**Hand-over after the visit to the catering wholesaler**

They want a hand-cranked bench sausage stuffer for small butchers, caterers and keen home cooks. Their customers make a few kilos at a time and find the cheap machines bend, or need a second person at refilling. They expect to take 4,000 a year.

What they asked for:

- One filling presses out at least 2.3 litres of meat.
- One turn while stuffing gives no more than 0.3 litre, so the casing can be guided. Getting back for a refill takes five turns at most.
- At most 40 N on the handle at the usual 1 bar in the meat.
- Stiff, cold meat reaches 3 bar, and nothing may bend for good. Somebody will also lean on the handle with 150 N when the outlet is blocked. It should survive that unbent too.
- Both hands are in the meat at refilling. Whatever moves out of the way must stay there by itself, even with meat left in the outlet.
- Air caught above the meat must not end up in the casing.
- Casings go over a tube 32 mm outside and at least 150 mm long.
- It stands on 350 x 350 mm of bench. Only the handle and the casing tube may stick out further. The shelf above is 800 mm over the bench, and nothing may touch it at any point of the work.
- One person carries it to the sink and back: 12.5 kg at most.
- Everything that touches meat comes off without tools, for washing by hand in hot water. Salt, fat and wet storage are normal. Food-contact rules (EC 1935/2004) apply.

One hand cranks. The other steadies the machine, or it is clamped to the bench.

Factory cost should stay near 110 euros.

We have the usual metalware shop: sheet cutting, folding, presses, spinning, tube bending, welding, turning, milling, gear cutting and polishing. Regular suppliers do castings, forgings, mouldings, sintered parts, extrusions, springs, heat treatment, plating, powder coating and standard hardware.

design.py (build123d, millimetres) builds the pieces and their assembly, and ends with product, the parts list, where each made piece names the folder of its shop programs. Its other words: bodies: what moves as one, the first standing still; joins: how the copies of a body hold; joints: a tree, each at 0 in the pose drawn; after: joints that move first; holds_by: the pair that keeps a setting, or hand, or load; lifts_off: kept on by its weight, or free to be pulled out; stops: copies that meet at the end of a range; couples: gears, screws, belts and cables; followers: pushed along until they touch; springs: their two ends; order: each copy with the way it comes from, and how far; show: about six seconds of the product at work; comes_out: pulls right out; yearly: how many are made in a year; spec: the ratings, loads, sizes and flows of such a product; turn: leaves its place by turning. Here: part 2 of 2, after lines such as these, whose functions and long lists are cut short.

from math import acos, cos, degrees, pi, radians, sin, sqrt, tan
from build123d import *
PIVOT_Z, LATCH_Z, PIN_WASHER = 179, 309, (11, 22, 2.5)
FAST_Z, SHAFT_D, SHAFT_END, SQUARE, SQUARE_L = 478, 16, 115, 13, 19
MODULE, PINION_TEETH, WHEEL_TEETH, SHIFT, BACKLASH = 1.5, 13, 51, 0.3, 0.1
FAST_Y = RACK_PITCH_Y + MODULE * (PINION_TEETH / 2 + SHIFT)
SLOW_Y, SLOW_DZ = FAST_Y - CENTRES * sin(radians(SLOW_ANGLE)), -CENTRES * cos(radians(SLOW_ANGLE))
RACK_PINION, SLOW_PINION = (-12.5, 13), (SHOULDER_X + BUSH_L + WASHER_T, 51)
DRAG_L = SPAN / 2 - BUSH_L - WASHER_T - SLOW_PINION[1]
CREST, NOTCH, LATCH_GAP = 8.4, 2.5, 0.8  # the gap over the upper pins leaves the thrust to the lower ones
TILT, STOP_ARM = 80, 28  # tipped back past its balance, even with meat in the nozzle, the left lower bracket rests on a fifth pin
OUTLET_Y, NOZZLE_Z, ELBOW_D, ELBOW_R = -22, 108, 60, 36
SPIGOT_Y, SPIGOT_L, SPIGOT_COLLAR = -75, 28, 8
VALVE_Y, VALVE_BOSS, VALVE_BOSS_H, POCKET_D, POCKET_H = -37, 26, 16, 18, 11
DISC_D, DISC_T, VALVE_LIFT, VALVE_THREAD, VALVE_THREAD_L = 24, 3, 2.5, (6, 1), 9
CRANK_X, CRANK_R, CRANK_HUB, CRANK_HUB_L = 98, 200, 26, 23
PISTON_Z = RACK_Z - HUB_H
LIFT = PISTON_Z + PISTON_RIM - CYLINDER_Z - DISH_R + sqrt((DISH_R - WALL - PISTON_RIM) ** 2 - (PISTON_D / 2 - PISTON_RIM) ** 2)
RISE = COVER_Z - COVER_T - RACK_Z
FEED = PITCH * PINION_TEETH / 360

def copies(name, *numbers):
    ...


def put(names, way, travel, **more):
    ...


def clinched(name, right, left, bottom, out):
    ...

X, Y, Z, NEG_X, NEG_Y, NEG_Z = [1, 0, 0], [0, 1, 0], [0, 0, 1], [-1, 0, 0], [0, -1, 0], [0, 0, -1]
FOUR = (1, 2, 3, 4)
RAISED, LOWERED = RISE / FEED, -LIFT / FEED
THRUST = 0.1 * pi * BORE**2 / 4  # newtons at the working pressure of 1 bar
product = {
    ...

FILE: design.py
    "joints": [
        {"name": "fast", "type": "hinge", "on": "frame", "moves": "fast shaft", "at": [0, FAST_Y, FAST_Z], "axis": NEG_X, "range": [LOWERED, RAISED], "holds_by": ["Drag spring-1", "Thrust washer-4"]},
        {"name": "slow", "type": "hinge", "on": "frame", "moves": "slow shaft", "at": [0, SLOW_Y, FAST_Z + SLOW_DZ], "axis": NEG_X},
        {"name": "rack", "type": "slide", "on": "frame", "moves": "rack", "at": [0, 0, FAST_Z], "axis": Z, "range": [-LIFT, RISE]},
        {"name": "crank", "type": "slide", "on": "fast shaft", "moves": "crank", "at": [CRANK_X, FAST_Y, FAST_Z], "axis": X, "range": [0, 25], "comes_out": True},
        {"name": "grip", "type": "hinge", "on": "crank", "moves": "grip", "at": [200, FAST_Y, FAST_Z - CRANK_R], "axis": X},
        {"name": "valve", "type": "slide", "on": "rack", "moves": "valve", "at": [0, VALVE_Y, PISTON_Z], "axis": Z, "range": [0, VALVE_LIFT], "holds_by": "load"},
        # The rising piston can lift it 6.6, until the upper pins hold it down; the slide is the latch's lift only
        {"name": "cylinder", "type": "turn-slide", "on": "frame", "moves": "cylinder", "at": [0, 0, PIVOT_Z], "axis": Z, "about": NEG_X,
         "range": {"slide": [0, NOTCH], "turn": [0, TILT]}, "after": {"fast": RAISED}, "lifts_off": True, "holds_by": ["Upper bracket-1", "Cylinder pin-2"]},
    ],
    "followers": [{"joint": "cylinder.slide", "between": ["Upper bracket-1", "Cylinder pin-2"], "toward": -1}],
    "stops": [
        {"joint": "rack", "at": -LIFT, "between": ["Piston-1", "Cylinder-1"]},
        {"joint": "rack", "at": RISE, "between": ["Piston-1", "Lower cover-1"]},
        {"joint": "cylinder.turn", "at": TILT, "between": ["Lower bracket-2", "Cylinder pin-5"]},
        {"joint": "crank", "at": 0, "between": ["Crank-1", "Fast shaft-1"]},
        {"joint": "valve", "at": 0, "between": ["Valve nut-1", "Piston-1"]},
        {"joint": "valve", "at": VALVE_LIFT, "between": ["Valve pin-1", "Piston-1"]},
    ],
    "couples": [
        {"follows": "rack", "drive": "fast", "ratio": FEED, "between": ["Rack-1", "Fast shaft-1"]},
        {"follows": "slow", "drive": "fast", "ratio": -WHEEL_TEETH / PINION_TEETH, "between": ["Slow shaft-1", "Gear wheel-1"]},
    ],
    "springs": [
        {"copy": "Valve spring-1", "from": ["valve", [0, VALVE_Y, PISTON_Z + DISC_T - VALVE_LIFT]], "to": ["rack", [0, VALVE_Y, PISTON_Z + POCKET_H]]},
        {"copy": "Drag spring-1", "from": ["slow shaft", [SLOW_PINION[1], SLOW_Y, FAST_Z + SLOW_DZ]], "to": ["frame", [SLOW_PINION[1] + DRAG_L, SLOW_Y, FAST_Z + SLOW_DZ]]},
    ],
    "order": [
        {"group": "cylinder", "steps": [
            {"put": ["Cylinder-1"]},
            put("Lower bracket-1", X, 20), put("Lower bracket-2", NEG_X, 20), put("Upper bracket-1", X, 20), put("Upper bracket-2", NEG_X, 20),
            put("Elbow-1", NEG_Z, 20), put("Spigot-1", NEG_Y, 20)]},
        {"group": "nozzle", "steps": [{"put": ["Nozzle cone-1"]}, put("Nozzle tube-1", NEG_Y, 20)]},
        clinched("Gear cover", (1, 2), (5, 6), (9, 11), 140), clinched("Rear cover", (3, 4), (7, 8), (10, 12), -40),
        {"group": "piston", "steps": [
            {"put": ["Piston-1"]},
            put("Gasket-1", NEG_Z, 20), put("Valve spring-1", NEG_Z, 20), put("Valve pin-1", NEG_Z, 35), put("Valve nut-1", Z, 25)]},
        {"group": "gearbox", "steps": [  # with food-grade grease
            {"put": ["Gear seat-1"]},
            put("Guide bush-1", NEG_Z, 30), put("Guide bush-2", Z, 30), put("Shaft bush-2", X, 25),
            {"put": ["Shaft bush-3"], "path": [[20, 0, 0], [0, 70, 0]]},
            put("Rack-1", Z, 400),  # its teeth run off the lower end: without the piston it winds out upward for washing
            {"put": ["Thrust washer-2"], "path": [[-3, 0, 0], [0, 60, 0]]}, put("Gear wheel-1", Y, 90),
            put("Fast shaft-1", NEG_X, 210), put("Spring pin-1", Y, 50), put("Thrust washer-1", NEG_X, 80), put("Shaft bush-1", NEG_X, 70),
            {"put": ["Thrust washer-3"], "path": [[0.5, 0, 0], [0, -50, 0]]}, put("Slow shaft-1", X, 110), put("Drag spring-1", X, 70), put("Thrust washer-4", X, 55), put("Shaft bush-4", X, 55),
            put("@Rear cover", Y, 40), put("@Gear cover", Z, 305),
            put("Lower cover-1", NEG_Z, 110), put(copies("Cover screw", 9, 10, 11, 12), NEG_Z, 20), put("@piston", NEG_Z, 30)]},
        {"group": "right side", "steps": [{"put": ["Right upright-1"]}, put(copies("Cylinder pin", 1, 2), NEG_X, 25), put(copies("Pin washer", 1, 2), X, 25), put(copies("Domed nut", 1, 2), X, 25)]},
        {"group": "handle", "steps": [{"put": ["Grip axle-1"]}, put("Grip-1", NEG_X, 100), put("Lock nut-1", NEG_X, 25), put("Crank-1", NEG_X, 25)]},
        {"put": ["Base-1"]},
        put(copies("Foot plate", *FOUR), NEG_Z, 20), put(copies("Foot", *FOUR), NEG_Z, 20), put(copies("Foot screw", *FOUR), NEG_Z, 30),
        put("Left upright-1", Z, 20), put(copies("Base bolt", 3, 4), Z, 25), put(copies("Base washer", 3, 4), NEG_Z, 45), put(copies("Base nut", 3, 4), NEG_Z, 45),
        put(copies("Cylinder pin", 3, 4, 5), X, 25), put(copies("Pin washer", 3, 4, 5), NEG_X, 25), put(copies("Domed nut", 3, 4, 5), NEG_X, 25),
        put("@cylinder", X, 30),  # in the shop it is hung last, from behind, with the piston raised
        # The seat bolts take thread-locker, and are tightened with the piston at the floor, which centres the rack
        put("@gearbox", Z, 260), put(copies("Seat bolt", 3, 4), NEG_X, 25), put(copies("Cover screw", 5, 6, 7, 8), NEG_X, 20),
        put("@right side", X, 50), put(copies("Seat bolt", 1, 2), X, 25), put(copies("Cover screw", *FOUR), X, 20),
        put(copies("Base bolt", 1, 2), Z, 25), put(copies("Base washer", 1, 2), NEG_Z, 45), put(copies("Base nut", 1, 2), NEG_Z, 45),
        put("@nozzle", NEG_Y, 20), put("Nozzle nut-1", NEG_Y, 230), put("@handle", X, 30),
    ],
    "show": [
        {"move": {"fast": RAISED}, "seconds": 1.4},
        {"move": {"cylinder.turn": TILT}, "seconds": 0.9},
        {"move": {"cylinder.turn": 0}, "seconds": 0.9},
        {"move": {"fast": 0}, "seconds": 1.2},
        {"move": {"valve": VALVE_LIFT}, "seconds": 0.2},
        {"move": {"fast": LOWERED}, "seconds": 2.4, "steady": True},
    ],
    "spec": {
        "size": [396, 454, 681], "grams": 11300,
        "work": [{"drive": "fast", "by": "arm", "out": "rack", "travel": 215, "newtons": THRUST}],
        "loads": [{"in": "Cylinder-1", "bar": 3.7}, {"joint": "rack", "newtons": 3.7 * THRUST}],  # stiff meat: 100 N on the grip in the slow gear, which has no slip clutch
        "flows": [
            {"of": "minced meat", "bar": 1, "in": [0, 0, 260], "out": [0, SPIGOT_Y - 20, NOZZLE_Z], "bore": 28},  # to the spigot's mouth; the nozzle beyond is a straight tube
            {"of": "air", "bar": 0.1, "in": [0, 0, 260], "out": [0, 30, 335], "open": {"valve": 0}, "shut": {"valve": VALVE_LIFT}, "bore": 2},
        ],
    },
}
